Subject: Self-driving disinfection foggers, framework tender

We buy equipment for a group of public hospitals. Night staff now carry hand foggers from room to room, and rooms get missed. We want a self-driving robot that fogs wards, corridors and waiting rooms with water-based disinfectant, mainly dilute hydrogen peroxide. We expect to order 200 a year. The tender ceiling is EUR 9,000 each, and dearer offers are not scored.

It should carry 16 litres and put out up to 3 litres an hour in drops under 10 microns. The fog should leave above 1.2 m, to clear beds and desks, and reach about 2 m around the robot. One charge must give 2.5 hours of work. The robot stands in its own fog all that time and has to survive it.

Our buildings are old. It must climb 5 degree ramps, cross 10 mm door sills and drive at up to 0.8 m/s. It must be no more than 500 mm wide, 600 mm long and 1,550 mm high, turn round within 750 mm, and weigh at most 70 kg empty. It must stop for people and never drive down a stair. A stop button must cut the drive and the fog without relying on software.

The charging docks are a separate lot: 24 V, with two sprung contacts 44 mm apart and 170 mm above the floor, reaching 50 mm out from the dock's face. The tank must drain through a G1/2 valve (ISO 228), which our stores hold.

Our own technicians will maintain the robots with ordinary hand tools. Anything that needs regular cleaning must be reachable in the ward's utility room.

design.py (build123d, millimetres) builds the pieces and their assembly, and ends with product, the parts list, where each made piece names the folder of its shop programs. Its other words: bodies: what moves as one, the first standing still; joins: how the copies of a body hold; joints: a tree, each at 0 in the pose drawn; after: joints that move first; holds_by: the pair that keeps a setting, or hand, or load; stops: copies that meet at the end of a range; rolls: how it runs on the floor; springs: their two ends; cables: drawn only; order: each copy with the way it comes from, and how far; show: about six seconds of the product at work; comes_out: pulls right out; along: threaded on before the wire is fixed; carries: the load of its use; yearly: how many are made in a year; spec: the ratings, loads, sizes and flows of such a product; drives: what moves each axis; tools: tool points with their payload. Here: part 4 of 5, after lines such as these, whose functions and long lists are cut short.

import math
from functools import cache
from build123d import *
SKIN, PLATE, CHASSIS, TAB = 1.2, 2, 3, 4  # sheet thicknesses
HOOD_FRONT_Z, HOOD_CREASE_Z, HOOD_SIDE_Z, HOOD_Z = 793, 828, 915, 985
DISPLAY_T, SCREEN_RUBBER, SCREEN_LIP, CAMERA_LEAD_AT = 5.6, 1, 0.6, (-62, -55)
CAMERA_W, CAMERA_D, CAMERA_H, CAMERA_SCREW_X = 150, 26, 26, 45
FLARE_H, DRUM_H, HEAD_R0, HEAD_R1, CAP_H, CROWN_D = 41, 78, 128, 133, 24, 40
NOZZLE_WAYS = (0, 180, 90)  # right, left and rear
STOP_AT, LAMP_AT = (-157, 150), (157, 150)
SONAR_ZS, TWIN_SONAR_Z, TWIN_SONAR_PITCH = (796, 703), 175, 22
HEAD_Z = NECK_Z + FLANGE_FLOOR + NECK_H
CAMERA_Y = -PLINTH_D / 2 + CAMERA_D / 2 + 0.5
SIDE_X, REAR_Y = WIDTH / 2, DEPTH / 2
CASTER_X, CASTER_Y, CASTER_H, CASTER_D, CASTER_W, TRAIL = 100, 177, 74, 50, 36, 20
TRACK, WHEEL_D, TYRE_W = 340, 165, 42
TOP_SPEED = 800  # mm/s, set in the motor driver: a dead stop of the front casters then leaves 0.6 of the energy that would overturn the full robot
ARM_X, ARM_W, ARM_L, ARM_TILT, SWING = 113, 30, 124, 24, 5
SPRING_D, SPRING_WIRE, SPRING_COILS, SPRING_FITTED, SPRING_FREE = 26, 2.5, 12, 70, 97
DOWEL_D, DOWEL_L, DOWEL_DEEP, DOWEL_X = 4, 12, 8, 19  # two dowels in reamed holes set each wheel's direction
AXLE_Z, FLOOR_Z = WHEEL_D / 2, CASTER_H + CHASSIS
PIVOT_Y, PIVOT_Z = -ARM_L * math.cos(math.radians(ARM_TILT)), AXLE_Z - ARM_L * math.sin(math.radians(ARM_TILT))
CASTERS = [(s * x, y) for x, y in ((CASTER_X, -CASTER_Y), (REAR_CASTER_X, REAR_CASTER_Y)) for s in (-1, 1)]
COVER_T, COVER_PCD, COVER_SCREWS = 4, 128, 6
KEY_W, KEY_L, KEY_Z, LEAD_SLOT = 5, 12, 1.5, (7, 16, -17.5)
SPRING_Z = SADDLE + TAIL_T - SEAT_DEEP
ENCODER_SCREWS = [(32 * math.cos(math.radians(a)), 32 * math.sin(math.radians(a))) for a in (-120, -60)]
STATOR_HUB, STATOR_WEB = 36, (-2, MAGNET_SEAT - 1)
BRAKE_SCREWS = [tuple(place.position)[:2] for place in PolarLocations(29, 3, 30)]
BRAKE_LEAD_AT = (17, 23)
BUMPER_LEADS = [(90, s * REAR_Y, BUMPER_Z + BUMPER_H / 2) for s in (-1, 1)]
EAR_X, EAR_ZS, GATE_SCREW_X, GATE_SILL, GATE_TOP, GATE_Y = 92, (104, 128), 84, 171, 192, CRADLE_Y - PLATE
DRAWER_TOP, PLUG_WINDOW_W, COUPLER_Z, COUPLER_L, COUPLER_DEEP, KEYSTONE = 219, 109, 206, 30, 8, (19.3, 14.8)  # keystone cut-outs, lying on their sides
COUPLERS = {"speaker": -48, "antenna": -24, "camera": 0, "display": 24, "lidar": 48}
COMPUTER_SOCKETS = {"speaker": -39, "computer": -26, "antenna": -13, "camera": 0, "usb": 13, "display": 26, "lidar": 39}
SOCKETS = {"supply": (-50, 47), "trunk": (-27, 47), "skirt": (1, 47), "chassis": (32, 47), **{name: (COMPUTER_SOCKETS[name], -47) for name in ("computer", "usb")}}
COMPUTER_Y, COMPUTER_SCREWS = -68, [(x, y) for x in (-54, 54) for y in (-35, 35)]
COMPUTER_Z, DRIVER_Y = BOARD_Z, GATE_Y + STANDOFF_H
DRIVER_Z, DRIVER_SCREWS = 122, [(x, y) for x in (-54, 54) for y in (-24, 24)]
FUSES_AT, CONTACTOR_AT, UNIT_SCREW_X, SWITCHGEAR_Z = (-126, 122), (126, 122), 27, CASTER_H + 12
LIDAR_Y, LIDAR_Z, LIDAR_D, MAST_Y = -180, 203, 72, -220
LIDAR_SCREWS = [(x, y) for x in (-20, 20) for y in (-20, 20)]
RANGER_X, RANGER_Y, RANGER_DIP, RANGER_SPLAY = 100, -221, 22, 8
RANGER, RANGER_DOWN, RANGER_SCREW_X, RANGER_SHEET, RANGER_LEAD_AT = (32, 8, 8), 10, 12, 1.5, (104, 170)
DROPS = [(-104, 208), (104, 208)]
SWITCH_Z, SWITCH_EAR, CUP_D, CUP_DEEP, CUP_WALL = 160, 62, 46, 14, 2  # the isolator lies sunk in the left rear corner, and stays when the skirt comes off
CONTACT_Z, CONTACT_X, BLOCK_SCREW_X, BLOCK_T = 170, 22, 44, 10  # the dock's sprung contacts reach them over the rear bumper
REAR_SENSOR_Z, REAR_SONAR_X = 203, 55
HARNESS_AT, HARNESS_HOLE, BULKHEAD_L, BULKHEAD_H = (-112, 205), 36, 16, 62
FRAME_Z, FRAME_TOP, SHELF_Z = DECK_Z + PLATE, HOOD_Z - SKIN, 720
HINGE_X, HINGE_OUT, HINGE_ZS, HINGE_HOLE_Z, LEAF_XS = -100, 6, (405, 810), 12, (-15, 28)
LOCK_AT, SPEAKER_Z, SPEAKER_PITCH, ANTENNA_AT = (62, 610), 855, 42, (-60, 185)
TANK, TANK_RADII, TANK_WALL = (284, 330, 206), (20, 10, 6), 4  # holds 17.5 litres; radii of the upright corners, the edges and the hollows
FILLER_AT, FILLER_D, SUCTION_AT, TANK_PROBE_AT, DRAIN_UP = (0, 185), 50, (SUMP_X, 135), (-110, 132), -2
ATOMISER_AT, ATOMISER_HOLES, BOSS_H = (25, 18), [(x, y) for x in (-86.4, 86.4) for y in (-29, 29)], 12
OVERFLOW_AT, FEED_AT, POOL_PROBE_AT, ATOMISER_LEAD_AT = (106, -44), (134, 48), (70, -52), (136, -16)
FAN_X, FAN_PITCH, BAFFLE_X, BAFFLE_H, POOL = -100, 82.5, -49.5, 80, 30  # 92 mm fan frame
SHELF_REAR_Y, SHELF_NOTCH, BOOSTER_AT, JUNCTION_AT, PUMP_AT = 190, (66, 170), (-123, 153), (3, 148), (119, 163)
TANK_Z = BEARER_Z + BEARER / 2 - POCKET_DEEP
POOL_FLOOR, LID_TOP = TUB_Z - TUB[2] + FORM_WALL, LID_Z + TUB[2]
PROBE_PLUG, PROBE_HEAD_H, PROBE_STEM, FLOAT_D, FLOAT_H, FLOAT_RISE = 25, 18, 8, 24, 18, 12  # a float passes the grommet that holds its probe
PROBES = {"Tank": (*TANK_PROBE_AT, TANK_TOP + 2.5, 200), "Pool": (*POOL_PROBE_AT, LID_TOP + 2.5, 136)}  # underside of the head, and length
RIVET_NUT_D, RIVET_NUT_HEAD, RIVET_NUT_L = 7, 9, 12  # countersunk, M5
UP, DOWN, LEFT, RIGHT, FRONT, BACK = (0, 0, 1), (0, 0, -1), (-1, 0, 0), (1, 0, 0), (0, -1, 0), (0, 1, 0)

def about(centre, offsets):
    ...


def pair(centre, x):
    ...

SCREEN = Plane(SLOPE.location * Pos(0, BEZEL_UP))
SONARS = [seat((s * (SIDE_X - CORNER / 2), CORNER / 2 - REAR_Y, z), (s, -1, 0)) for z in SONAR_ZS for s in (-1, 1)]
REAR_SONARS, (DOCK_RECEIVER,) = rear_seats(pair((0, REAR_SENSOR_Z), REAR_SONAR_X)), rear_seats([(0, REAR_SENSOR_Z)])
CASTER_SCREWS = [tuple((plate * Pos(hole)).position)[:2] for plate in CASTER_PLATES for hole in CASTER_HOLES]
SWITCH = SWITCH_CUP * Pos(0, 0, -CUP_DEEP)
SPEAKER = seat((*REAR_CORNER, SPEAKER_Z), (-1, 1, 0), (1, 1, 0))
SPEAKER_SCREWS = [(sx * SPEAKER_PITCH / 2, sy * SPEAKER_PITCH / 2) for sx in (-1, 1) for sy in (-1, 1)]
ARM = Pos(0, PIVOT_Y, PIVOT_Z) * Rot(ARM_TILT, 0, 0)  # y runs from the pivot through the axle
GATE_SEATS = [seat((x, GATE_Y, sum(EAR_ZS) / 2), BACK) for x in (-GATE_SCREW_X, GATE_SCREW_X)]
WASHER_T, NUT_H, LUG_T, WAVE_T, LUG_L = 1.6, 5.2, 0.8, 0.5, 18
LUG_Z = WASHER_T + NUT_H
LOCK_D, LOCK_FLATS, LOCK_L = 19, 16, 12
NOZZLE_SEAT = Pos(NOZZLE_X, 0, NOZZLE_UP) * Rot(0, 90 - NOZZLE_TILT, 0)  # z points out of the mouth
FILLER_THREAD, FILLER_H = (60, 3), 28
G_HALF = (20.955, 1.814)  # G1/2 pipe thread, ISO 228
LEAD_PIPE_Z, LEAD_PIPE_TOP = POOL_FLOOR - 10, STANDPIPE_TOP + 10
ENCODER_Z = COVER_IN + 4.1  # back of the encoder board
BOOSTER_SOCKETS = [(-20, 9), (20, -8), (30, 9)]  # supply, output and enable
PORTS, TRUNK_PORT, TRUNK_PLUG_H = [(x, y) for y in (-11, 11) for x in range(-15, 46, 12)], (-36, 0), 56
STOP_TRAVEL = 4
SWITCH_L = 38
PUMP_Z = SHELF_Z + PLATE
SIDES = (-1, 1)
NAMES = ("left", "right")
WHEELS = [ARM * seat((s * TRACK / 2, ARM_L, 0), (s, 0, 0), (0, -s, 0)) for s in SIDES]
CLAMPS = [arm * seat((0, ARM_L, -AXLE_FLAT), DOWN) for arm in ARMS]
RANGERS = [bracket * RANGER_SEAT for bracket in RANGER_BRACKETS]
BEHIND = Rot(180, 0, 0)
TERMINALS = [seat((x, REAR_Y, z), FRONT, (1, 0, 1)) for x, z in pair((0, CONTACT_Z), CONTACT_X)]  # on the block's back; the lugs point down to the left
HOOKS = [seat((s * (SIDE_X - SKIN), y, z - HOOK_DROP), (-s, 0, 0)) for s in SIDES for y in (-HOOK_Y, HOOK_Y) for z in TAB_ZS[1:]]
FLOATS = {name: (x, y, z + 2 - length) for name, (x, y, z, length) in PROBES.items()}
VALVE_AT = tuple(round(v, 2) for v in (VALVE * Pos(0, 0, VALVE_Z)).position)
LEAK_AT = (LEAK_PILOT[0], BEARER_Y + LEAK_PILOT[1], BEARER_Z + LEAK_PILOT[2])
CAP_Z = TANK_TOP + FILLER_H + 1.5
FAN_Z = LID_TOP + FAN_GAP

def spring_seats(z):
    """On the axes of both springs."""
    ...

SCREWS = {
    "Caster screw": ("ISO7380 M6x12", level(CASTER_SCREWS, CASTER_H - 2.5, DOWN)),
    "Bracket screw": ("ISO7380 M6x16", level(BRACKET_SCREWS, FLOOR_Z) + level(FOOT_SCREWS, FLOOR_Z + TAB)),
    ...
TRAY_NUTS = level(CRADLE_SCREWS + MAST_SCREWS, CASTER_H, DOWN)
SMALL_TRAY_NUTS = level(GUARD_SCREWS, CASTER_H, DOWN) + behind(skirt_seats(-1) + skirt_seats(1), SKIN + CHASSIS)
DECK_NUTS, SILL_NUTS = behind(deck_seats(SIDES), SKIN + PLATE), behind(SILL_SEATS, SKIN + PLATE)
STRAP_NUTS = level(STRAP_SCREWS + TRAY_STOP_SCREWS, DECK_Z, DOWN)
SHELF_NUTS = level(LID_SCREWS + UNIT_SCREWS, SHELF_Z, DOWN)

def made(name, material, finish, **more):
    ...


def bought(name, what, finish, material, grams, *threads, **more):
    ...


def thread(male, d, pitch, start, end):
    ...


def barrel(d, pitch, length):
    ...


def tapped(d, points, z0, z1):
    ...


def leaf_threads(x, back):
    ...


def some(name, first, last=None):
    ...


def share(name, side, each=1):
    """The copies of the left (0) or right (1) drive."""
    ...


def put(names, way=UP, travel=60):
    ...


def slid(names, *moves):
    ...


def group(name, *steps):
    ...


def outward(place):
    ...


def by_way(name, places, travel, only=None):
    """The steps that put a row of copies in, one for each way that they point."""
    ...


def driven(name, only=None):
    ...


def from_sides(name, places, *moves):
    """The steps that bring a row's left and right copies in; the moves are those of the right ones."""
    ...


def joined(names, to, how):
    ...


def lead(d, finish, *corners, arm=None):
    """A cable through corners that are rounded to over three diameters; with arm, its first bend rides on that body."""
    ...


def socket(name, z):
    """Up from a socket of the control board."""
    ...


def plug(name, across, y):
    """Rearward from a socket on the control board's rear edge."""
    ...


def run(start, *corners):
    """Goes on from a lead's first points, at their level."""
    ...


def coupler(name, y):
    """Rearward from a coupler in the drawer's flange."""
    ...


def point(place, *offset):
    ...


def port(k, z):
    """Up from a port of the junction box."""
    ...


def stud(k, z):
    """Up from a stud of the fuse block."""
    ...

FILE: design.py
def below_deck(name, z):
    """Down from the bulkhead socket, through the lidar deck."""
    at = about(HARNESS_AT, [WAYS[name]])[0]
    return (*at, FRAME_Z - BULKHEAD_L), (*at, z)


def above_deck(name, z):
    """Up from the bulkhead plug, through the fog shelf."""
    at = about(HARNESS_AT, [WAYS[name]])[0]
    return (*at, FRAME_Z + BULKHEAD_H), (*at, z)


def down_to(at, z0, z1):
    return (*at, z0), (*at, z1)


def sonar_lead(k, number, z):
    """Under the hood, clear of the fog lid's way out."""
    s, tail = SIDES[k % 2], [point(SONARS[k], 0, 0, -back) for back in (50 + 8 * (k // 2), 30)]
    return lead(3, GREY, *run(port(number, z), (s * 135, 100), tail[0][:2]), *tail)


def drive_steps(k):
    s, one = SIDES[k], lambda name: share(name, k)
    out, inward, name = (s, 0, 0), (-s, 0, 0), NAMES[k]
    bearing = lambda n: [f"Bearing outer ring-{2 * k + n}", f"Bearing inner ring-{2 * k + n}"]
    return [
        group(f"{name} drum", *one("Wheel drum"), put(bearing(1), inward), put(one("Magnet ring"), inward), put(one("Tyre"), out)),
        group(f"{name} cover", *one("Wheel cover"), put(bearing(2), out), put(one("Encoder ring"), out)),
        group(f"{name} stator", *one("Stator"), put(one("Brake body") + one("Brake disc"), out), driven("Brake screw", share("Brake screw", k, len(BRAKE_SCREWS)))),
        group(f"{name} hub wheel", *one("Wheel axle"), put(one("Axle key"), tuple(Plane(WHEELS[k]).y_dir)), put(f"@{name} stator", out), put(one("Encoder board"), inward, 70),
              driven("Encoder screw", share("Encoder screw", k, 2)), put(f"@{name} drum", out, 70), put(f"@{name} cover", inward, 70),
              driven("Cover screw", share("Cover screw", k, COVER_SCREWS))),
        group(f"{name} arm", *one("Suspension arm"), put(some("Pivot bush", 2 * k + 1), LEFT, 20), put(some("Pivot bush", 2 * k + 2), RIGHT, 20)),
        put(f"@{name} arm", DOWN, 120), put(one("Pivot pin"), inward, 60), put(one("Pin clip"), DOWN, 20),
        put(one("Spring foot"), ALONG_ARM), put(one("Droop pad"), ALONG_ARM), put(one("Spring post"), UP_SPRING, 110),
        slid(f"@{name} hub wheel", [round(-17 * v, 2) for v in UP_SPRING], (0, 0, -120)), put(one("Axle clamp"), outward(CLAMPS[k]), 20),
        *driven("Clamp screw", share("Clamp screw", k, 4))]


BLACK, WHITE, GREY, RED = "#141518 paint", "#f1f3f2 paint", "grey rubber", "red rubber"
JET, SNOW, MILK, RUBBER = "#141518 plastic", "#f1f3f2 plastic", "#e4e4da plastic", "black rubber"
STEEL, SHEET, ALLOY, STAINLESS, A4 = "mild steel S235", "steel DC01", "aluminium 6061-T6", "stainless steel 304", "stainless steel 316"
CASTER = "swivel plate caster 50 x 36, polyurethane, 40 kg"
MOTOR = "frameless outer-rotor brushless motor 24 V 150 W, 5 N m, 12 N m peak, with Hall sensors"
BRAKE = "spring-applied power-off disc brake 72 x 14.5, 4 N m, released by 24 V 6 W"
ENCODER = "magnetic ring encoder, 4096 counts"
LIDAR = "2D lidar with brushless scan motor, 5 V 2 W, 12 m, 10 Hz"
FAN = "fan with brushless motor, 92 x 25, 24 V 5 W, IP68"
STOP_BUTTON = "emergency stop button 22 mm, latching, 2 NC contacts 24 V 3 A"
ISOLATOR = "battery isolator switch 24 V 50 A with detent"
BALL_VALVE = "PP ball valve G1/2 with FKM seats and a 14 mm hose tail"
HINGE = "die-cast cabinet hinge 40 mm, 180 degrees"
CAM_LOCK = "quarter-turn cam lock 19 mm with detent"
FLOAT_SWITCHES = {name: f"reed float switch 5 V, float {FLOAT_D}, plug {PROBE_PLUG}, {length} long" for name, (*_, length) in PROBES.items()}
SONAR = "sealed ultrasonic ranger M14, 5 V, 0.25 to 2.5 m"
FILTER = "fan filter set 92 mm: guard, and snap-on cover with filter mat"
CONNECTOR = "sealed hybrid connector M36, IP67: 2 power contacts 20 A, 19 signal, video, USB, coaxial and audio"
CASTER_NAMES = [f"{end} {side} caster" for end in ("front", "rear") for side in NAMES]
ON_ARM = {"Suspension arm": 1, "Pivot bush": 2, "Axle clamp": 1, "Clamp screw": 4, "Wheel axle": 1, "Axle key": 1, "Stator": 1, "Encoder board": 1, "Encoder screw": 2,
          "Bearing inner ring": 2, "Brake body": 1, "Brake screw": len(BRAKE_SCREWS)}
ON_WHEEL = {"Wheel drum": 1, "Wheel cover": 1, "Cover screw": COVER_SCREWS, "Magnet ring": 1, "Tyre": 1, "Encoder ring": 1, "Bearing outer ring": 2, "Brake disc": 1}
WETTED = ("Atomiser screw", "Fan screw")
PLUG_Y, PLUG_Z, COMPUTER_BACK = DRIVER_Y + 15, COMPUTER_Z + 23, COMPUTER_Y + 53
ALONG_ARM, UP_SPRING = tuple(Plane(ARM).y_dir), outward(ARM)
WAYS = {"trunk": (7, 5), "booster": (-3, 10), "display": (7, -8), "camera": (0, -10), "antenna": (-6, -9), "speaker": (-12, -7)}  # the leads in the bulkhead connector
COMPUTER_LEADS = {"speaker": 3, "antenna": 3, "camera": 4, "display": 6, "lidar": 4}  # diameters
LANES = {"speaker": (-120, 156), "antenna": (-112, 160), "camera": (-102, 165), "display": (-82, 171)}  # where they turn toward the bulkhead connector
PAINTED = {"Hood screw": BLACK, "Neck screw": WHITE}
MOUTHS = [point(Pos(0, 0, HEAD_Z) * Rot(0, 0, turn) * NOZZLE_SEAT, 0, 0, -5) for turn in NOZZLE_WAYS] + [(0, 0, HEAD_Z + FLARE_H + DRUM_H + CAP_H - 2)]
SCREEN_WAY, BOOSTER_PLUGS = outward(SCREEN.location), about(BOOSTER_AT, BOOSTER_SOCKETS)

product = {
    "name": "Disinfection spray mobile robot",
    "yearly": 200,
    "pieces": {
        **made("Chassis tray", STEEL, BLACK), **made("Front skirt", SHEET, BLACK), **made("Rear skirt", SHEET, BLACK), **made("Switch cup", STEEL, BLACK),
        **made("Lidar deck", "aluminium 5052-H32", BLACK), **made("Upper deck", SHEET, BLACK),
        **made("Base post", ALLOY, "aluminium"), **made("Deck spacer", "free-cutting steel 11SMnPb30", "blackened steel"),
        **made("Mudguard", SHEET, BLACK), **made("Ranger bracket", SHEET, BLACK), **made("Electronics drawer", "aluminium 5052-H32", "aluminium"),
        **made("Battery cradle", "aluminium 5052-H32", "aluminium"), **made("Battery gate", STEEL, "zinc steel"), **made("Sensor mast", SHEET, BLACK),
        **made("Battery pad", "foam", "dark grey foam"), **made("Battery end pad", "foam", "dark grey foam"),
        **made("Contact block", "phenolic laminate", JET), **made("Charge contact", "brass C360", "nickel"), **made("Control board", "FR4", "green plastic"),
        **made("Pivot bracket", ALLOY, "black anodised aluminium"), **made("Suspension arm", ALLOY, "black anodised aluminium"), **made("Axle clamp", "structural steel S355", "zinc steel"),
        **made("Spring foot", STEEL, "zinc steel"),
        **made("Pivot pin", "stainless steel 303", "stainless steel"), **made("Spring post", "stainless steel 303", "stainless steel"), **made("Spring cap", ALLOY, "aluminium"),
        **made("Suspension spring", "spring steel", "blackened steel"), **made("Droop pad", "rubber NR", RUBBER), **made("Bump sleeve", "rubber NR", RUBBER),
        **made("Wheel axle", "steel C45", "blackened steel"), **made("Wheel drum", ALLOY, "aluminium"), **made("Wheel cover", ALLOY, "aluminium"),
        **made("Frame post", STEEL, "grey paint"), **made("Cross rail", STEEL, "grey paint"), **made("Side rail", STEEL, "grey paint"),
        **made("Frame foot", STEEL, "grey paint"), **made("Panel tab", STEEL, "grey paint"),
        **made("Front panel", SHEET, WHITE), **made("Side panel", SHEET, WHITE), **made("Rear panel", SHEET, WHITE), **made("Hinge stiffener", SHEET, WHITE), **made("Hood tab", SHEET, WHITE),
        **made("Panel hook", SHEET, WHITE), **made("Service door", "aluminium 5052-H32", WHITE), **made("Lock cam", STAINLESS, "stainless steel"), **made("Hood", SHEET, BLACK),
        **made("Screen bezel", "PA12", "#e2e4e6 paint"), **made("Screen gasket", "rubber EPDM", RUBBER), **made("Plinth", "ABS", JET),
        **made("Bezel gasket", "foam", "dark grey foam"), **made("Plinth gasket", "foam", "dark grey foam"),
        **made("Head", "HDPE", SNOW), **made("Neck flange", "HDPE", SNOW), **made("Nozzle", "HDPE", JET), **made("Neck sleeve", STAINLESS, "stainless steel"),
        **made("Drip tray", "PP", "grey plastic"), **made("Tray stop", STAINLESS, "stainless steel"), **made("Tank bearer", "PP", "grey plastic"),
        **made("Tank", "HDPE", MILK), **made("Tank strap", STAINLESS, "stainless steel"), **made("Strap pad", "foam", "dark grey foam"),
        **made("Filler neck", "HDPE", MILK), **made("Drain boss", "HDPE", MILK), **made("Fog shelf", STAINLESS, "stainless steel"),
        **made("Fog tub", "PP", "#b9bdc2 plastic"), **made("Fog lid", "PP", "#b9bdc2 plastic"), **made("Baffle", "PP", "#b9bdc2 plastic"),
        **made("Atomiser boss", "PP", "#b9bdc2 plastic"), **made("Standpipe", "PP", "#b9bdc2 plastic"), **made("Lid spigot", "PP", "#b9bdc2 plastic"), **made("Feed spigot", "PP", "#b9bdc2 plastic"),
        **made("Lid gasket", "foam", "dark grey foam"), **made("Fan gasket", "foam", "dark grey foam"),  # all foam is closed-cell EPDM
        **made("Riser", "HDPE", JET), **made("Lead pipe", "PP", "#b9bdc2 plastic"),
        **{name: {"bought": standard, "finish": PAINTED.get(name, "stainless steel"), "material": A4 if name in WETTED else STAINLESS} for name, (standard, _) in SCREWS.items()},
        "Pin clip": {"bought": "DIN6799 8"}, "Board standoff": {"bought": "STANDOFF M3x8"}, "Unit standoff": {"bought": "STANDOFF M4x8"},
        "Switchgear standoff": {"bought": "STANDOFF M4x12"}, "Bracket dowel": {"bought": f"ISO2338 {DOWEL_D}x{DOWEL_L}"},
        **{name: {"bought": "CLINCH M4"} for name in ("Small tray nut", "Deck nut", "Drawer nut", "Sill nut")}, **{name: {"bought": "CLINCH M5"} for name in ("Tray nut", "Strap nut", "Gate nut")},
        "Shelf nut": {"bought": "CLINCH M4", "finish": "stainless steel", "material": "stainless steel 420"},
        "Caster nut": {"bought": "CLINCH M6"}, "Bracket nut": {"bought": "ISO7040 M6", "finish": "stainless steel", "material": STAINLESS},
        **bought("Lid limiter", "flanged compression limiter 4.5 x 7 x 8", "stainless steel", A4, 2),
        **bought("Lid screw", "knurled thumb screw DIN 464, M4 x 16", "stainless steel", STAINLESS, 9, barrel(4, 0.7, 16)),
        **bought("Hose clip", "ear clip for 12 mm hose", "stainless steel", STAINLESS, 1), **bought("Overflow clip", "ear clip for 25 mm hose", "stainless steel", STAINLESS, 3),
        **bought("Drain washer", "flat sealing washer 21 x 27 x 1.5", RUBBER, "rubber FKM", 1),
        **bought("Cam washer", "large washer ISO 7093, 5.3 x 15 x 1.2", "stainless steel", STAINLESS, 1.5),
        **bought("Neck washer", "large washer ISO 7093, 5.3 x 15 x 1.2", WHITE, STAINLESS, 1.5),
        **bought("Shoulder screw", "flat-head shoulder screw M4, shoulder 6 x 2.2", "stainless steel", STAINLESS, 3, barrel(4, 0.7, 4.5)),
        **bought("Rivet nut", "countersunk rivet nut M5", "zinc steel", "steel", 1.5, *tapped(5, [(0, 0)], -5, -RIVET_NUT_L)),
        **{name: {"bought": standard, "finish": "nickel", "material": "brass"} for name, standard in (("Contact washer", "ISO7089 M6"), ("Contact nut", "ISO4032 M6"))},
        **bought("Ring lug", "tinned crimp ring terminal for M6, 2.5 mm2", "nickel", "copper", 2),
        "Lug washer": {"bought": "DIN137 M6"}, "Fan nut": {"bought": "ISO10511 M4", "finish": "stainless steel", "material": A4},
        "Bearing inner ring": {"bought": "BEARING 6003"}, "Bearing outer ring": {"bought": "BEARING 6003"},
        **bought("Riser coupling", "rubber coupling for 90 mm pipe", RUBBER, "rubber EPDM", 85), **bought("Coupling clip", "worm-drive hose clip 80 to 100", "stainless steel", A4, 25),
        **bought("Caster plate", CASTER, "blackened steel", "steel", 110), **bought("Caster fork", CASTER, "blackened steel", "steel", 95),
        **bought("Caster axle", CASTER, "zinc steel", "steel", 28), **bought("Caster wheel", CASTER, "#27383a plastic", "polyurethane", 70),
        **bought("Pivot bush", "flanged plain bush 10 x 12 x 10", "#d9c98a plastic", "acetal (POM)", 1),
        **bought("Axle key", "parallel key DIN 6885 A 5 x 5 x 12", "steel", "steel", 2),
        **bought("Stator", MOTOR, "copper", "electrical steel and copper", 1050, *tapped(3, ENCODER_SCREWS, ENCODER_Z, ENCODER_Z + 7)),
        **bought("Magnet ring", MOTOR, "zinc steel", "steel and NdFeB", 380),
        **bought("Brake body", BRAKE, "zinc steel", "steel and copper", 230, *tapped(3, BRAKE_SCREWS, STATOR_WEB[1], STATOR_WEB[1] + 7)),
        **bought("Brake disc", BRAKE, "dark grey plastic", "phenolic laminate", 6),
        **bought("Encoder board", ENCODER + ", read head 5 V", "green plastic", "FR4", 4), **bought("Encoder ring", ENCODER + ", pole ring", "dark grey plastic", "bonded ferrite", 6),
        **bought("Tyre", "solid rubber tyre 165 x 42", RUBBER, "rubber NR", 320),
        **bought("Battery", "lithium-ion battery pack 24 V 40 Ah of 56 cells 21700, with protection board, thermistor, a fused, blocked charge port and a pull strap", "#2456a8 plastic", "lithium cells", 5400),
        **bought("Computer", "fanless navigation computer 12 V 15 W with Wi-Fi", "dark grey paint", "aluminium", 420),
        **bought("Motor driver", "two-channel brushless servo driver 24 V, 15 A a channel, RS485, brake outputs, forward and reverse inhibit inputs; shorts the phases when its supply drops",
                 "black paint", "aluminium", 330),
        **bought("Coupler", "snap-in keystone coupler, socket to socket: one each for audio, coaxial and video, two for USB", JET, "PC", 9),
        **bought("Fuse block", "blade fuse block 24 V, three separate ways of 40 A, 10 A and 5 A, with negative bus", JET, "PA6", 70),
        **bought("Contactor", "DC contactor 50 A, coil 24 V 3 W", JET, "PBT", 130),
        **bought("Booster", "potted boost converter 24 V to 45 V 250 W with enable input", "aluminium", "aluminium", 260),
        **bought("Junction box", "sealed distribution box, 12 keyed M8 sockets, with 19-pole M23 trunk socket and plug", "yellow plastic", "PBT", 190),
        **bought("Bulkhead socket", CONNECTOR, JET, "PA6", 70, barrel(HARNESS_HOLE, 1.5, BULKHEAD_L)), **bought("Bulkhead plug", CONNECTOR, JET, "PA6", 80),
        **bought("Bulkhead nut", "panel nut M36 x 1.5", JET, "PA6", 4, thread(False, HARNESS_HOLE, 1.5, (0, 0, 0), (0, 0, 5))),
        **bought("Lidar base", LIDAR, JET, "ABS", 110, *tapped(3, LIDAR_SCREWS, 0, 7)), **bought("Lidar head", LIDAR, "#26282c plastic", "ABS", 80),
        **bought("Twin sonar", "ultrasonic ranger module 5 V, two 16 mm transducers", "aluminium", "aluminium", 18, *tapped(3, pair((0, 0), 25), 0, 5)),
        **bought("Upper sonar", SONAR + ", black", JET, "PBT", 14, barrel(14, 1, 30)), **bought("Lower sonar", SONAR + ", white", SNOW, "PBT", 14, barrel(14, 1, 30)),
        **bought("Drop sensor", "infrared proximity sensor M18, 5 V", "#d8a21c plastic", "ABS", 20, barrel(18, 1, 40)),
        **bought("Cliff ranger", "laser time-of-flight ranger 5 V, 0.05 to 4 m, 100 Hz, RS485 in and out", JET, "PC", 4),
        **bought("Rear sonar", SONAR + ", black, RS485", JET, "PBT", 14, barrel(14, 1, 30)),
        **bought("Dock receiver", "infrared dock beacon receiver M14, 5 V, RS485 in and two out", "#2a1216 plastic", "PC", 14, barrel(14, 1, 30)),
        **bought("Antenna", "puck antenna 2.4 and 5 GHz, M14 stud", JET, "ABS", 35, barrel(14, 1, 14)),
        **bought("Sensor nut", "panel nut M14 x 1", JET, "PA6", 1, thread(False, 14, 1, (0, 0, 0), (0, 0, 4))),
        **bought("Drop sensor nut", "panel nut M18 x 1", JET, "PA6", 1, thread(False, 18, 1, (0, 0, 0), (0, 0, 4))),
        **bought("Panel nut", "panel nut M22 x 1.5", JET, "PA6", 2, thread(False, 22, 1.5, (0, 0, 0), (0, 0, 4))),
        **bought("Lock nut", "panel nut M19 x 1", "zinc steel", "steel", 3, thread(False, LOCK_D, 1, (0, 0, 0), (0, 0, 3))),
        **bought("Status lamp", "LED dome lamp 24 V 2 W, green, panel mount M22 x 1.5", "#7df0a8 plastic", "PC", 45, barrel(22, 1.5, 20)),
        **bought("Stop switch", STOP_BUTTON, JET, "PA6", 35, barrel(22, 1.5, 20)), **bought("Stop knob", STOP_BUTTON, "#ee5a1c plastic", "PC", 15),
        **bought("Main switch", ISOLATOR, JET, "PA6", 55, barrel(22, 1.5, 20)), **bought("Main switch key", ISOLATOR, "red plastic", "PA6", 6),
        **bought("Bumper", "rubber safety edge 26 x 16 with normally closed contact chain, 24 V 0.5 A", "#1b1d20 rubber", "rubber EPDM", 170),
        **bought("Rear bumper", "rubber safety edge 26 x 50, stroke 40, with normally closed contact chain, 24 V 0.5 A", "#1b1d20 rubber", "rubber EPDM", 200),
        **bought("Drip strip", "self-adhesive rubber sealing strip 30 x 1.5", RUBBER, "rubber EPDM", 28),
        **bought("Display", "touch display 8.4 inch, 12 V 6 W", "#d5e9f5 plastic", "glass and aluminium", 380),

        **bought("Depth camera", "depth camera, USB 5 V 2 W", "#0c0d10 plastic", "ABS", 130, *tapped(3, pair((0, 0), CAMERA_SCREW_X), 0, 7)),
        **bought("Speaker", "speaker 50 mm, 8 ohm 3 W", JET, "steel", 60, *tapped(3, SPEAKER_SCREWS, 0, 6)),
        **bought("Hinge fixed leaf", HINGE, "black paint", "zinc", 35, *leaf_threads(LEAF_XS[0], HINGE_OUT)),
        **bought("Hinge door leaf", HINGE, "black paint", "zinc", 35, *leaf_threads(LEAF_XS[1], HINGE_OUT - PLATE)),
        **bought("Lock body", CAM_LOCK, "chrome", "zinc", 18, barrel(LOCK_D, 1, LOCK_L)),
        **bought("Lock barrel", CAM_LOCK, "chrome", "zinc", 10, *tapped(5, [(0, 0)], -LOCK_L - 0.1 - PLATE, 9 - LOCK_L - PLATE)),
        **bought("Harness grommet", "top-hat grommet 36 x 32", RUBBER, "rubber EPDM", 3), **bought("Ranger grommet", "top-hat grommet 16 x 12", RUBBER, "rubber EPDM", 2),
        **bought("Hose grommet", "top-hat grommet 16 x 12", RUBBER, "rubber FKM", 2), **bought("Probe grommet", "top-hat grommet 30 x 25", RUBBER, "rubber FKM", 4),
        **bought("Riser grommet", "top-hat grommet 98 x 88", RUBBER, "rubber EPDM", 13),
        **bought("Overflow grommet", "top-hat grommet 30 x 25", RUBBER, "rubber FKM", 4), **bought("Lead grommet", "top-hat grommet 16 x 5", RUBBER, "rubber FKM", 3),
        **bought("Filler cap", "screw cap 60 x 3 with sealing liner, unvented", "#2456a8 plastic", "PP", 32, thread(False, *FILLER_THREAD, (0, 0, -17), (0, 0, 0))),
        **bought("Strainer", "basket strainer 44 x 70", SNOW, "PP", 12),
        **bought("Drain valve", BALL_VALVE, "grey plastic", "PP", 14, barrel(*G_HALF, 11)), **bought("Drain valve lever", BALL_VALVE, "#2456a8 plastic", "PP", 6),
        **bought("Tank probe", FLOAT_SWITCHES["Tank"], SNOW, "PP", 30), **bought("Tank float", FLOAT_SWITCHES["Tank"], SNOW, "PP", 4),
        **bought("Pool probe", FLOAT_SWITCHES["Pool"], SNOW, "PP", 26), **bought("Pool float", FLOAT_SWITCHES["Pool"], SNOW, "PP", 4),
        **bought("Leak sensor", "leak sensor 5 V", SNOW, "PP", 8),
        **bought("Atomiser", "ultrasonic atomiser, six 1.7 MHz discs, 45 V 150 W, 3 L/h, with level and thermal cut-out", "stainless steel", STAINLESS, 850),
        **bought("Fan frame", FAN, JET, "PBT", 85), **bought("Fan impeller", FAN, JET, "PBT", 35),
        **bought("Fan guard", FILTER, JET, "PP", 12), **bought("Fan filter", FILTER, JET, "PP", 14),
        **bought("Pump", "peristaltic pump 24 V 6 W, 0.2 L/min, with a reverse input", "#3a3f46 plastic", "PP", 190),
        **bought("Suction hose", "silicone hose 8 x 12", MILK, "silicone", 32), **bought("Feed hose", "silicone hose 8 x 12", MILK, "silicone", 20),
        **bought("Overflow hose", "silicone hose 19 x 25", MILK, "silicone", 28),
    },
    "bodies": {
        "frame": ["Chassis tray-1"],
        **{f"{NAMES[k]} arm": [copy for name, each in ON_ARM.items() for copy in share(name, k, each)] for k in (0, 1)},
        **{f"{NAMES[k]} wheel": [copy for name, each in ON_WHEEL.items() for copy in share(name, k, each)] for k in (0, 1)},
        **{f"{name} fork": [f"Caster fork-{k}", f"Caster axle-{k}"] for k, name in enumerate(CASTER_NAMES, 1)},
        **{f"{name} wheel": [f"Caster wheel-{k}"] for k, name in enumerate(CASTER_NAMES, 1)},
        "lidar head": ["Lidar head-1"], "impeller": ["Fan impeller-1"], "stop knob": ["Stop knob-1"], "switch key": ["Main switch key-1"],
        "valve lever": ["Drain valve lever-1"], "filler cap": ["Filler cap-1"], **{f"{name.lower()} float": [f"{name} float-1"] for name in PROBES},
        "door": ["Service door-1", *some("Hinge door leaf", 1, 2), *some("Door screw", 1, 4), "Lock body-1", "Lock nut-1"],
        "lock": ["Lock barrel-1", "Lock cam-1", "Cam washer-1", "Cam screw-1"],
    },
    "joins": [
        # running gear; stator and magnet ring sit in retaining compound
        *[[f"{a}-{k}", f"{b}-{k}", how] for k in (1, 2) for a, b, how in (
            ("Magnet ring", "Wheel drum", "glue"), ("Tyre", "Wheel drum", "glue"), ("Encoder ring", "Wheel cover", "glue"), ("Stator", "Wheel axle", "glue"),
            ("Axle key", "Wheel axle", "press"), ("Droop pad", "Spring post", "press"), ("Bump sleeve", "Spring post", "press"))],
        *[[f"Pivot bush-{k + 1}", f"Suspension arm-{k // 2 + 1}", "press"] for k in range(4)],
        *[[f"Bracket dowel-{k + 1}", f"Pivot bracket-{k // 2 + 1}", "press"] for k in range(4)],
        *[[f"Bearing outer ring-{k + 1}", f"{('Wheel drum', 'Wheel cover')[k % 2]}-{k // 2 + 1}", "press"] for k in range(4)],
        # self-clinching: the sheet flows into a groove under the head, which is not drawn
        *joined(some("Tray nut", 1, len(TRAY_NUTS)) + some("Small tray nut", 1, len(SMALL_TRAY_NUTS)) + some("Caster nut", 1, len(CASTER_SCREWS))
                + some("Switchgear standoff", 1, 4), "Chassis tray-1", "press"),
        *joined(some("Gate nut", 1, 2) + some("Drawer nut", 1, 2), "Battery cradle-1", "press"), *joined(some("Unit standoff", 5, 8), "Battery gate-1", "press"),
        *joined(some("Board standoff", 1, 4) + some("Unit standoff", 1, 4) + some("Drawer nut", 3, 4), "Electronics drawer-1", "press"),
        *joined(some("Deck nut", 1, len(DECK_NUTS)), "Lidar deck-1", "press"), *joined(some("Strap nut", 1, len(STRAP_NUTS)) + some("Sill nut", 1, 2), "Upper deck-1", "press"),
        *joined(some("Shelf nut", 1, len(SHELF_NUTS)), "Fog shelf-1", "press"),
        # rivet nuts are pulled up into a bulge behind the tube's wall, and drawn as sold
        *[[f"Rivet nut-{k + 1}", f"Cross rail-{2 * (k // 4) + k % 2 + 1}", "crimp"] for k in range(8)],
        # self-adhesive
        *joined([*some("Battery pad", 1, 3), "Battery end pad-1"], "Battery cradle-1", "glue"), ["Battery end pad-2", "Battery gate-1", "glue"],
        ["Drip strip-1", "Upper deck-1", "glue"], ["Screen gasket-1", "Display-1", "glue"], *joined("Bezel gasket-1, Plinth gasket-1", "Hood-1", "glue"),
        ["Bumper-1", "Front skirt-1", "glue"], ["Rear bumper-1", "Rear skirt-1", "glue"], *[[f"Strap pad-{k + 1}", f"Tank strap-{k // 2 + 1}", "glue"] for k in range(4)],
        # MIG fillets
        *[[f"Frame foot-{k}", f"Frame post-{k}", "weld"] for k in range(1, 5)], *[[f"Panel tab-{k + 1}", f"Frame post-{k // 3 + 1}", "weld"] for k in range(12)],
        *[[f"Side rail-{k % 2 + 1}", f"Frame post-{k + 1}", "weld"] for k in range(4)], *[[f"Cross rail-{k // 2 + 1}", f"Frame post-{k + 1}", "weld"] for k in range(4)],
        *[[f"Cross rail-{k // 2 + 3}", f"Side rail-{k % 2 + 1}", "weld"] for k in range(4)],
        ["Switch cup-1", "Chassis tray-1", "weld"],
        # spot welds
        *[[f"Panel hook-{k + 1}", f"Side panel-{k // 4 + 1}", "weld"] for k in range(len(HOOKS))],
        ["Hinge stiffener-1", "Rear panel-1", "weld"], *joined(some("Hood tab", 1, 2), "Front panel-1", "weld"), *joined(some("Ranger bracket", 1, 4), "Upper deck-1", "weld"),
        # hot-air and spin welds
        *joined(some("Tank bearer", 1, 2), "Drip tray-1", "weld"), *joined("Filler neck-1, Drain boss-1", "Tank-1", "weld"),
        *joined(["Standpipe-1", "Lead pipe-1", "Feed spigot-1", *some("Atomiser boss", 1, 4)], "Fog tub-1", "weld"), *joined("Baffle-1, Lid spigot-1", "Fog lid-1", "weld"),
        *joined(["Neck flange-1", *some("Nozzle", 1, 3)], "Head-1", "weld"), ["Riser-1", "Neck flange-1", "weld"],
        ["Fan filter-1", "Fan guard-1", "snap"], *joined(some("Coupler", 1, len(COUPLERS)), "Electronics drawer-1", "snap"), ["Drip tray-1", "Upper deck-1", "rests"],
        # rubber, squeezed into its hole or stretched over its spigot
        *joined("Harness grommet-1, Ranger grommet-1", "Lidar deck-1", "press"), ["Harness grommet-2", "Fog shelf-1", "press"], *joined("Lead grommet-2, Riser grommet-1", "Hood-1", "press"),
        *joined("Hose grommet-1, Probe grommet-1, Overflow grommet-1", "Tank-1", "press"), ["Probe grommet-2", "Fog lid-1", "press"], ["Lead grommet-1", "Lead pipe-1", "press"],
        ["Suction hose-1", "Hose grommet-1", "press"], ["Riser-1", "Riser grommet-1", "press"], *[[f"{name} probe-1", f"Probe grommet-{k}", "press"] for k, name in enumerate(PROBES, 1)],
        *joined("Suction hose-1, Feed hose-1", "Pump-1", "press"), ["Feed hose-1", "Feed spigot-1", "press"], *joined("Overflow grommet-1, Standpipe-1", "Overflow hose-1", "press"),
        *joined("Lid spigot-1, Riser-1", "Riser coupling-1", "press"), *joined(some("Coupling clip", 1, 2), "Riser coupling-1", "clamp"),
        ["Hose clip-1", "Suction hose-1", "clamp"], *joined(some("Hose clip", 2, 3), "Feed hose-1", "clamp"), ["Overflow clip-1", "Overflow hose-1", "clamp"],
    ],
    "joints": [
        *[{"name": f"{NAMES[k]} suspension", "type": "hinge", "on": "frame", "moves": f"{NAMES[k]} arm", "at": [s * ARM_X, PIVOT_Y, PIVOT_Z], "axis": RIGHT,
           "range": [-SWING, SWING]} for k, s in enumerate(SIDES)],
        *[{"name": f"{NAMES[k]} wheel", "type": "hinge", "on": f"{NAMES[k]} arm", "moves": f"{NAMES[k]} wheel", "at": [s * TRACK / 2, 0, AXLE_Z], "axis": RIGHT}
          for k, s in enumerate(SIDES)],
        *[{"name": f"{name} swivel", "type": "hinge", "on": "frame", "moves": f"{name} fork", "at": [x, y, 62], "axis": UP} for name, (x, y) in zip(CASTER_NAMES, CASTERS)],
        *[{"name": f"{name} wheel", "type": "hinge", "on": f"{name} fork", "moves": f"{name} wheel", "at": [x, y - TRAIL, CASTER_D / 2], "axis": RIGHT}
          for name, (x, y) in zip(CASTER_NAMES, CASTERS)],
        {"name": "lidar", "type": "hinge", "on": "frame", "moves": "lidar head", "at": [0, LIDAR_Y, LIDAR_Z + 25], "axis": UP},
        {"name": "fan", "type": "hinge", "on": "frame", "moves": "impeller", "at": [FAN_X, 0, FAN_Z + 12], "axis": UP},
        *[{"name": f"{name.lower()} level", "type": "slide", "on": "frame", "moves": f"{name.lower()} float", "at": at, "axis": UP, "range": [0, FLOAT_RISE], "holds_by": "load"}
          for name, at in FLOATS.items()],
        {"name": "stop", "type": "slide", "on": "frame", "moves": "stop knob", "at": [*STOP_AT, HOOD_Z], "axis": DOWN, "range": [0, STOP_TRAVEL],
         "holds_by": ["Stop switch-1", "Stop knob-1"]},  # it latches down, and a twist frees it
        {"name": "main switch", "type": "hinge", "on": "frame", "moves": "switch key", "at": point(SWITCH, 0, 0, 0), "axis": outward(SWITCH), "range": [0, 90],
         "holds_by": ["Main switch-1", "Main switch key-1"]},
        {"name": "drain", "type": "hinge", "on": "frame", "moves": "valve lever", "at": VALVE_AT, "axis": UP, "range": [0, 90], "holds_by": ["Drain valve-1", "Drain valve lever-1"]},
        {"name": "filler", "type": "screw", "on": "frame", "moves": "filler cap", "at": [*FILLER_AT, CAP_Z], "axis": UP, "pitch": FILLER_THREAD[1], "range": [0, 2160],
         "comes_out": True},
        {"name": "door", "type": "hinge", "on": "frame", "moves": "door", "at": [HINGE_X, REAR_Y + HINGE_OUT, HINGE_ZS[0]], "axis": UP, "range": [0, 180],
         "after": {"lock": 90}, "holds_by": "hand"},
        {"name": "lock", "type": "hinge", "on": "door", "moves": "lock", "at": [LOCK_AT[0], REAR_Y, LOCK_AT[1]], "axis": BACK, "range": [0, 90],
         "holds_by": ["Lock body-1", "Lock barrel-1"]},
    ],
    "stops": [
        *[{"joint": f"{NAMES[k]} suspension", "at": at, "between": [f"Suspension arm-{k + 1}", f"{stop}-{k + 1}"]}
          for k in (0, 1) for at, stop in ((-SWING, "Droop pad"), (SWING, "Bump sleeve"))],
        *[{"joint": f"{name.lower()} level", "at": at, "between": [f"{name} float-1", f"{name} probe-1"]} for name in PROBES for at in (0, FLOAT_RISE)],
        {"joint": "door", "at": 0, "between": ["Service door-1", "Rear panel-1"]}, {"joint": "door", "at": 180, "between": ["Hinge door leaf-1", "Hinge fixed leaf-1"]},
    ],
    "springs": [
        *[{"copy": f"Suspension spring-{k + 1}", "from": [f"{NAMES[k]} arm", point(place, 0, 0, 0)], "to": ["frame", point(place, 0, 0, SPRING_FITTED)]}
          for k, place in enumerate(spring_seats(SPRING_Z))],
    ],
    "drives": [
        *[{"joint": f"{NAMES[k]} wheel", "by": [f"Stator-{k + 1}", f"Magnet ring-{k + 1}"], "rated": 5, "peak": 12, "speed": round(math.degrees(TOP_SPEED / AXLE_Z)), "brake": True}
          for k in (0, 1)],
        {"joint": "lidar", "by": ["Lidar base-1", "Lidar head-1"], "rated": 0.01, "peak": 0.02, "speed": 3600},
        {"joint": "fan", "by": ["Fan frame-1", "Fan impeller-1"], "rated": 0.01, "peak": 0.02, "speed": 18000},
    ],
    "rolls": {"along": FRONT, "wheels": [[f"{name} wheel", f"{tread}-{k}"] for names, tread in ((NAMES, "Tyre"), (CASTER_NAMES, "Caster wheel")) for k, name in enumerate(names, 1)]},
    "tools": [{"on": "Tank-1", "at": [0, 0, TANK_Z + TANK[2] / 2], "payload_kg": 16}],
    "carries": [{"on": ["Tank-1"], "newtons": 160}],
    # Rails
    #   24 V, 33 A: battery, 40 A fuse, main switch. From the switch a 5 A fuse feeds the control board. The dock contacts feed the battery's charge port, 8 A.
    #   24 V switched, 30 A: contactor, motor driver (2 x 11 A peak, and 2 x 0.25 A for the brakes) and, through a 10 A fuse of its own, the booster (7 A).
    #   45 V, 3.4 A: booster, atomiser. 12 V, 2 A: control board, computer, display. 5 V, 1 A: control board, sensors.
    # Loads and inputs
    #   Wheel motors, Hall sensors and encoders: motor driver, one lead through each axle; the driver takes RS485 from the control board.
    #   Wheel brakes: the driver's two brake outputs, by the same leads. They close whenever the driver loses its supply; the screen has a push mode that frees them.
    #   Fan, pump, pump reverse, lamp and booster enable: low-side switches on the control board, by the trunk and the junction box.
    #   Corner sonars, level probes and leak sensor: control board inputs, by the trunk. Twin sonar and drop sensors: by the chassis plug. The dock contacts' voltage: by the skirt plug.
    #   Cliff rangers, and dock receiver with rear sonars: two chains on the control board's RS485.
    #   Stop button: by the trunk, one contact in series with the contactor's coil, one with pump and fan; it cuts drives, atomiser, pump and fan and so closes the brakes; the computer stays on.
    #   Bumpers: normally closed, a lead each. The front one feeds the driver's forward inhibit input and the rear one its reverse input, so a touch or a broken lead
    #   stops that way without the controller, and leaves the way back open; the controller reads which of them is pressed.
    #   Lidar, depth camera, display, speaker and antenna: the computer, a lead each, through the drawer's couplers.
    # All that runs between base and cabinet parts at the bulkhead connector, and each lead has a keyed plug at its unit.
    # Black and grey leads hold all the cores of their unit, and the ties along the posts are not drawn
    "cables": [
        # power
        lead(5, RED, (-65.5, 108, 146), *stud(0, 146)[::-1]),
        lead(5, RUBBER, (-65.5, 116, 137), (-88, 116, 137), (-88, 116, 103), (-105, 116, 103)),
        lead(5, RED, *stud(1, SWITCH_Z - 3), point(SWITCH, -3, 0, -SWITCH_L)),
        lead(5, RED, *[point(SWITCH, -down, 0, 3 - SWITCH_L) for down in (11, 28)], (-95, 186, 132), (134, 186, 136), (134, 145, 136)),
        lead(3, RED, *stud(5, SWITCH_Z + 6), point(SWITCH, 6, -4, -SWITCH_L)),
        lead(5, RED, (116, 145, 121), (116, 186, 121), (20, 186, 112), (20, DRIVER_Y + 32, 112)),
        lead(5, RUBBER, (-112, 142, 98), (-112, 186, 98), (-20, 186, 98), (-20, DRIVER_Y + 32, 98)),
        lead(3, RED, (113, 145, 124), (113, 174, 128), (-126, 174, 126), *stud(3, 126)[::-1]),
        lead(6, RUBBER, *stud(2, 186), (-126, 180, 186), *below_deck("booster", 186)[::-1]),
        lead(4, RUBBER, *run(plug("supply", 0, 155), (-85, 155)), *stud(4, 200)[::-1]),
        *[lead(6, RUBBER, *[point(WHEELS[k], 0, y, LEAD_SLOT[2] + 5) for y in (26, 0)], (s * 76, 0, AXLE_Z), (s * 79, 0, 130), (s * 79, 55, 130), (s * 79, 100, 95),
               (s * 79, PLUG_Y, 99), (s * 50, PLUG_Y, 99), arm=f"{NAMES[k]} arm") for k, s in enumerate(SIDES)],
        *[lead(2, RUBBER, *[point(WHEELS[k], *at) for at in (*down_to(BRAKE_LEAD_AT, STATOR_WEB[1], -10), (8, 29, -10))], arm=f"{NAMES[k]} arm") for k in (0, 1)],
        # from the chassis plug
        lead(3, GREY, *run(plug("chassis", 16, 155), (76, 155), (76, -135)), (0, -190, TWIN_SONAR_Z), (0, MAST_Y, TWIN_SONAR_Z)),
        lead(3, GREY, *run(plug("chassis", 11, 159), (80, 159), (80, -150), (90, -205)), (90, -205, BUMPER_LEADS[0][2]), BUMPER_LEADS[0]),
        lead(3, GREY, *run(plug("chassis", 6, 163), (CONTACTOR_AT[0], 163), CONTACTOR_AT), (*CONTACTOR_AT, SWITCHGEAR_Z + 58)),
        lead(3, GREY, *run(plug("chassis", 1, RANGER_LEAD_AT[1]), RANGER_LEAD_AT), (*RANGER_LEAD_AT, 248), point(RANGERS[3], -30, 0, 4),
             point(RANGERS[3], -RANGER[0] / 2, 0, 4)),
        lead(3, GREY, *run(plug("chassis", -4, 178), DROPS[1]), (*DROPS[1], CASTER_H + 40)),
        lead(4, GREY, *plug("chassis", -10, PLUG_Y), (SOCKETS["chassis"][0] - 10, PLUG_Y, DRIVER_Z + 40)),
        lead(3, GREY, *plug("chassis", -16, 180), (SOCKETS["chassis"][0] - 16, 180, 141), *down_to(DROPS[0], 137, CASTER_H + 40)),
        # to the rear skirt; the charge leads and the lead from the skirt plug hang in loops that let the skirt come right off while they are plugged
        *[lead(3, colour, *[point(place, -LUG_L - out, 0, LUG_Z + 2.5) for out in (0, 10)],
               *run([(s * CONTACT_X - 20, 225, 90 + s * 2)], (45, 225), (45, 197), (-80 + s * 2, 197)), *run([(-80 + s * 2, 197, 152)], (-80 + s * 2, 92 + s * 2), (-65.5, 92 + s * 2)))
          for s, colour, place in zip(SIDES, (RUBBER, RED), TERMINALS)],
        lead(4, GREY, *plug("skirt", 0, 196), (0, 208, 100), *down_to((70, 212), 100, 182), *down_to((0, 212), 182, REAR_SENSOR_Z - 7)),
        lead(3, GREY, (7, 222, REAR_SENSOR_Z), *down_to((90, 220), 178, BUMPER_LEADS[1][2]), BUMPER_LEADS[1]),
        lead(3, GREY, *down_to((0, 220), REAR_SENSOR_Z - 7, 175), point(TERMINALS[1], 3 - LUG_L, 0, LUG_Z + 5)),
        *[lead(3, GREY, (s * 4, REAR_Y - 30, REAR_SENSOR_Z + 3), (s * 4, 190, REAR_SENSOR_Z + 3), point(sonar, 0, 0, -45), point(sonar, 0, 0, -30)) for s, sonar in zip(SIDES, REAR_SONARS)],
        # on the drawer
        *[lead(4, RUBBER, *socket(name, PLUG_Z), (SOCKETS[name][0], COMPUTER_BACK, PLUG_Z)) for name in ("computer", "usb")],
        *[lead(d, RUBBER, *[(COMPUTER_SOCKETS[name], y, PLUG_Z) for y in (COMPUTER_BACK, 30)], *[(COUPLERS[name], y, COUPLER_Z) for y in (65, GATE_Y - COUPLER_L)])
          for name, d in COMPUTER_LEADS.items()],
        # to the lidar, and from ranger to ranger
        lead(4, RUBBER, *run(coupler("lidar", 165), (80, 165), (80, -135)), (15, -160, 186), *down_to((0, LIDAR_Y), 186, LIDAR_Z)),
        *[lead(3, GREY, *[point(ranger, way * s * x, 0, 4) for s, ranger, xs in zip(SIDES, rangers, ((RANGER[0] / 2, 30), (30, RANGER[0] / 2))) for x in xs])
          for way, rangers in ((-1, RANGERS[:2]), (1, RANGERS[2:]))],
        lead(3, GREY, *[point(RANGERS[2], x, 0, 4) for x in (RANGER[0] / 2, 30)], (-RANGER_X - 32, -150, 248), *[point(RANGERS[0], -x, 0, 4) for x in (32, RANGER[0] / 2)]),
        # to the bulkhead connector
        lead(8, GREY, *plug("trunk", 0, 182), *below_deck("trunk", 182)[::-1]),
        *[lead(COMPUTER_LEADS[name], RUBBER, *run(coupler(name, y), (x, y)), *below_deck(name, COUPLER_Z)[::-1]) for name, (x, y) in LANES.items()],
        # the cabinet
        lead(8, GREY, *above_deck("trunk", 812), *down_to(about(JUNCTION_AT, [TRUNK_PORT])[0], 812, PUMP_Z + TRUNK_PLUG_H)),
        lead(6, RUBBER, *above_deck("booster", 790), (-140, 200, 790), *down_to(BOOSTER_PLUGS[0], 790, PUMP_Z + 38)),
        lead(6, RUBBER, *above_deck("display", 925), (-103, -70, 925), *[tuple(SCREEN.from_local_coords((-50, 0, z))) for z in (-50, -14)]),
        lead(4, RUBBER, *above_deck("camera", 945), (CAMERA_LEAD_AT[0], 60, 945), *down_to(CAMERA_LEAD_AT, 945, HOOD_Z + 15), (CAMERA_LEAD_AT[0], CAMERA_Y + CAMERA_D / 2, HOOD_Z + 15)),
        lead(3, RUBBER, *above_deck("antenna", 955), *down_to(ANTENNA_AT, 955, HOOD_Z - 14)),
        lead(3, RUBBER, *above_deck("speaker", 825), point(SPEAKER, 0, 0, -60), point(SPEAKER, 0, 0, -SKIN - 26)),
        lead(4, GREY, *port(6, 912), *down_to(STOP_AT, 912, HOOD_Z - 42)),
        lead(3, GREY, *port(0, 830), (-70, 100, 830), (-70, 46, 830)),
        sonar_lead(0, 2, 938), sonar_lead(2, 1, 933), sonar_lead(1, 4, 938), sonar_lead(3, 5, 933),
        lead(3, GREY, *port(3, 862), (POOL_PROBE_AT[0], 60, 862), *down_to(POOL_PROBE_AT, 862, PROBES["Pool"][2] + PROBE_HEAD_H)),
        lead(3, GREY, *port(7, 790), (-45, 178, 790), *down_to(BOOSTER_PLUGS[2], 790, PUMP_Z + 38)),
        lead(3, GREY, *port(8, 771), (-20, 168, 771), (-66, 168, 771), *down_to((-80, 196), 771, 590), *down_to(TANK_PROBE_AT, 590, PROBES["Tank"][2] + PROBE_HEAD_H)),
        lead(3, GREY, *port(9, 765), (-10, 168, 765), (-60, 168, 765), *down_to((-80, 203), 765, 330), (-80, 185, LEAK_AT[2]), (-108, 130, LEAK_AT[2]), (-108, LEAK_AT[1] + 5, LEAK_AT[2])),
        lead(3, GREY, *port(10, 912), *down_to(LAMP_AT, 912, HOOD_Z - 42)),
        lead(3, GREY, *port(11, 790), (90, 170, 790), *down_to((PUMP_AT[0], 210), 790, PUMP_Z + 40)),
        lead(5, RUBBER, *down_to(BOOSTER_PLUGS[1], PUMP_Z + 38, 806), *down_to((-150, 197), 806, 605), *down_to(ATOMISER_LEAD_AT, 605, LEAD_PIPE_TOP + 20),
             *down_to((ATOMISER_LEAD_AT[0], ATOMISER_AT[1]), LEAD_PIPE_TOP + 20, POOL_FLOOR + BOSS_H + 14), (ATOMISER_AT[0] + 86, ATOMISER_AT[1], POOL_FLOOR + BOSS_H + 14)),
    ],
    "order": [
        {"put": ["Chassis tray-1"]}, *by_way("Tray nut", TRAY_NUTS, 10), *by_way("Small tray nut", SMALL_TRAY_NUTS, 10), put(some("Caster nut", 1, len(CASTER_SCREWS)), UP, 120),
        put(some("Switchgear standoff", 1, 4), DOWN, 15), put("Switch cup-1", outward(SWITCH * BEHIND)),
        # a caster's fork is swivelled aside for the key, and its screws then go straight in
        *[put([f"Caster {part}-{k}" for part in ("plate", "fork", "axle", "wheel")], DOWN) for k in range(1, 5)],
        *[slid(", ".join(f"Caster screw-{k + 1}" for k, (x, _) in enumerate(CASTER_SCREWS) if (x > CASTERS[k // 4][0] - 1) == (s > 0)), (0, 0, -13), (s * 40, 0, 0)) for s in SIDES],
        *[step for k in (1, 2) for step in (group(f"bracket {k}", f"Pivot bracket-{k}", put(some("Bracket dowel", 2 * k - 1, 2 * k), UP, 15)), put(f"@bracket {k}", DOWN))],
        *driven("Bracket screw", some("Bracket screw", 1, 4)),
        *drive_steps(0), *drive_steps(1), *driven("Bracket screw", some("Bracket screw", 5, 8)), put(some("Bracket nut", 1, 4), DOWN, 12), *driven("Spring post screw"),
        put(some("Suspension spring", 1, 2), UP_SPRING, 80), put(some("Bump sleeve", 1, 2), UP_SPRING), put(some("Spring cap", 1, 2), UP_SPRING), *driven("Spring cap screw"),
        put(some("Mudguard", 1, 2), UP, 110), *driven("Mudguard screw"),
        put(some("Drop sensor", 1, 2), DOWN), put(some("Drop sensor nut", 1, 2)),
        put("Main switch-1, Main switch key-1", outward(SWITCH)), put("Panel nut-1", outward(SWITCH * BEHIND), 45),
        put("Fuse block-1, Contactor-1"), *driven("Switchgear screw"),
        group("cradle", "Battery cradle-1", put(some("Gate nut", 1, 2), FRONT, 10), put(some("Drawer nut", 1, 2), DOWN, 100), put(some("Shoulder screw", 1, 2), UP, 10),
              put([*some("Battery pad", 1, 3), "Battery end pad-1"], DOWN, 100)),
        put("@cradle", UP, 130), *driven("Cradle screw"),
        group("mast", "Sensor mast-1", put("Twin sonar-1", FRONT), driven("Sonar screw"), put("Lidar base-1, Lidar head-1"), driven("Lidar screw")),
        put("@mast"), *driven("Mast screw"), put(some("Base post", 1, 4)), *driven("Post screw"),
        group("lidar deck", "Lidar deck-1", by_way("Deck nut", DECK_NUTS, 10), put("Harness grommet-1, Ranger grommet-1")),
        put("@lidar deck"), put(some("Deck spacer", 1, 4)),
        group("upper deck", "Upper deck-1", put(some("Ranger bracket", 1, 4), DOWN), by_way("Strap nut", STRAP_NUTS, 10), by_way("Sill nut", SILL_NUTS, 10),
              put("Bulkhead socket-1"), put("Bulkhead nut-1", DOWN), *[put(f"Cliff ranger-{k}", outward(place), 30) for k, place in enumerate(RANGERS, 1)], driven("Ranger screw")),
        put("@upper deck"),
        group("frame", "Frame post-1", put("Cross rail-1", RIGHT), put("Frame post-2", RIGHT), put(some("Side rail", 1, 2), BACK), put(some("Cross rail", 3, 4)),
              put(some("Frame post", 3, 4), BACK), put("Cross rail-2", BACK), put(some("Frame foot", 1, 4), DOWN),
              put(some("Panel tab", 1, 3) + some("Panel tab", 7, 9), LEFT), put(some("Panel tab", 4, 6) + some("Panel tab", 10, 12), RIGHT), put(some("Rivet nut", 1, 8), UP, 15)),
        put("@frame"), put(some("Frame screw", 1, 4), UP, 80),
        # battery and drawer go in from the rear and are then plugged up, the drawer at its rear face; they come out with the rear skirt and the gate off
        put("Battery-1", BACK, 370),
        group("drawer", "Electronics drawer-1", put(some("Board standoff", 1, 4) + some("Unit standoff", 1, 4), DOWN, 12), put(some("Drawer nut", 3, 4), FRONT, 5),
              slid("Control board-1", (0, -5, 0), (0, 0, 60)), driven("Board screw"), put(some("Coupler", 1, len(COUPLERS)), FRONT, 10),
              put("Computer-1"), driven("Computer screw")),
        put("@drawer", BACK, 370),
        group("gate", "Battery gate-1", put(some("Unit standoff", 5, 8), FRONT, 12), put("Battery end pad-2", FRONT), put("Motor driver-1", BACK), driven("Driver screw")),
        slid("@gate", (0, 60, 0), (0, 0, 26), (0, 120, 0)), *from_sides("Gate screw", GATE_SEATS, (0, 55, 0), (-40, 0, 0), (0, 70, 0)), *driven("Drawer screw"),
        put("Front skirt-1", FRONT, 250), put("Bumper-1", FRONT),
        group("rear skirt", "Rear skirt-1", put("Contact block-1", BACK), driven("Block screw"), put(some("Charge contact", 1, 2), BACK),
              *[put(some(name, k, k + 1), FRONT, 20) for name, k in (("Contact washer", 1), ("Contact nut", 1), ("Ring lug", 1), ("Lug washer", 1), ("Contact nut", 3))],
              put([*some("Rear sonar", 1, 2), "Dock receiver-1"], BACK), put(some("Sensor nut", 6, 8), FRONT), put("Rear bumper-1", BACK, 120)),
        put("@rear skirt", BACK, 250), *driven("Skirt screw"), put("Drip strip-1", BACK, 120),
        group("drip tray", "Drip tray-1", put(some("Tank bearer", 1, 2)), put("Leak sensor-1"), driven("Leak sensor screw")), slid("@drip tray", (0, 0, 65), (0, 430, 0)),
        put(some("Tray stop", 1, 3)), *driven("Tray stop screw"),
        group("tank", "Tank-1", put("Filler neck-1"), put("Drain boss-1", BACK), put("Drain washer-1", BACK), put("Drain valve-1, Drain valve lever-1", BACK),
              put("Hose grommet-1, Probe grommet-1, Overflow grommet-1"), put("Tank probe-1, Tank float-1", UP, 205), put("Suction hose-1", UP, 240), put("Overflow hose-1"),
              put("Hose clip-1, Overflow clip-1", UP, 20), put("Strainer-1", UP, 80), put("Filler cap-1")),
        slid("@tank", (0, 0, 50), (0, 420, 0)),
        *[step for k in (1, 2) for step in (group(f"strap {k}", f"Tank strap-{k}", put(some("Strap pad", 2 * k - 1, 2 * k), DOWN, 260)), slid(f"@strap {k}", (0, 0, 270), (420, 0, 0)))],
        put(some("Strap screw", 1, 4), UP, 80), put("Bulkhead plug-1"),
        group("fog shelf", "Fog shelf-1", put(some("Shelf nut", 1, len(SHELF_NUTS)), DOWN, 10), put("Harness grommet-2")),
        slid("@fog shelf", (0, 0, 5), (0, 400, 0)), *driven("Shelf screw"), slid("Pump-1, Booster-1, Junction box-1", (0, 0, 30), (0, 120, 0)), *driven("Unit screw"),
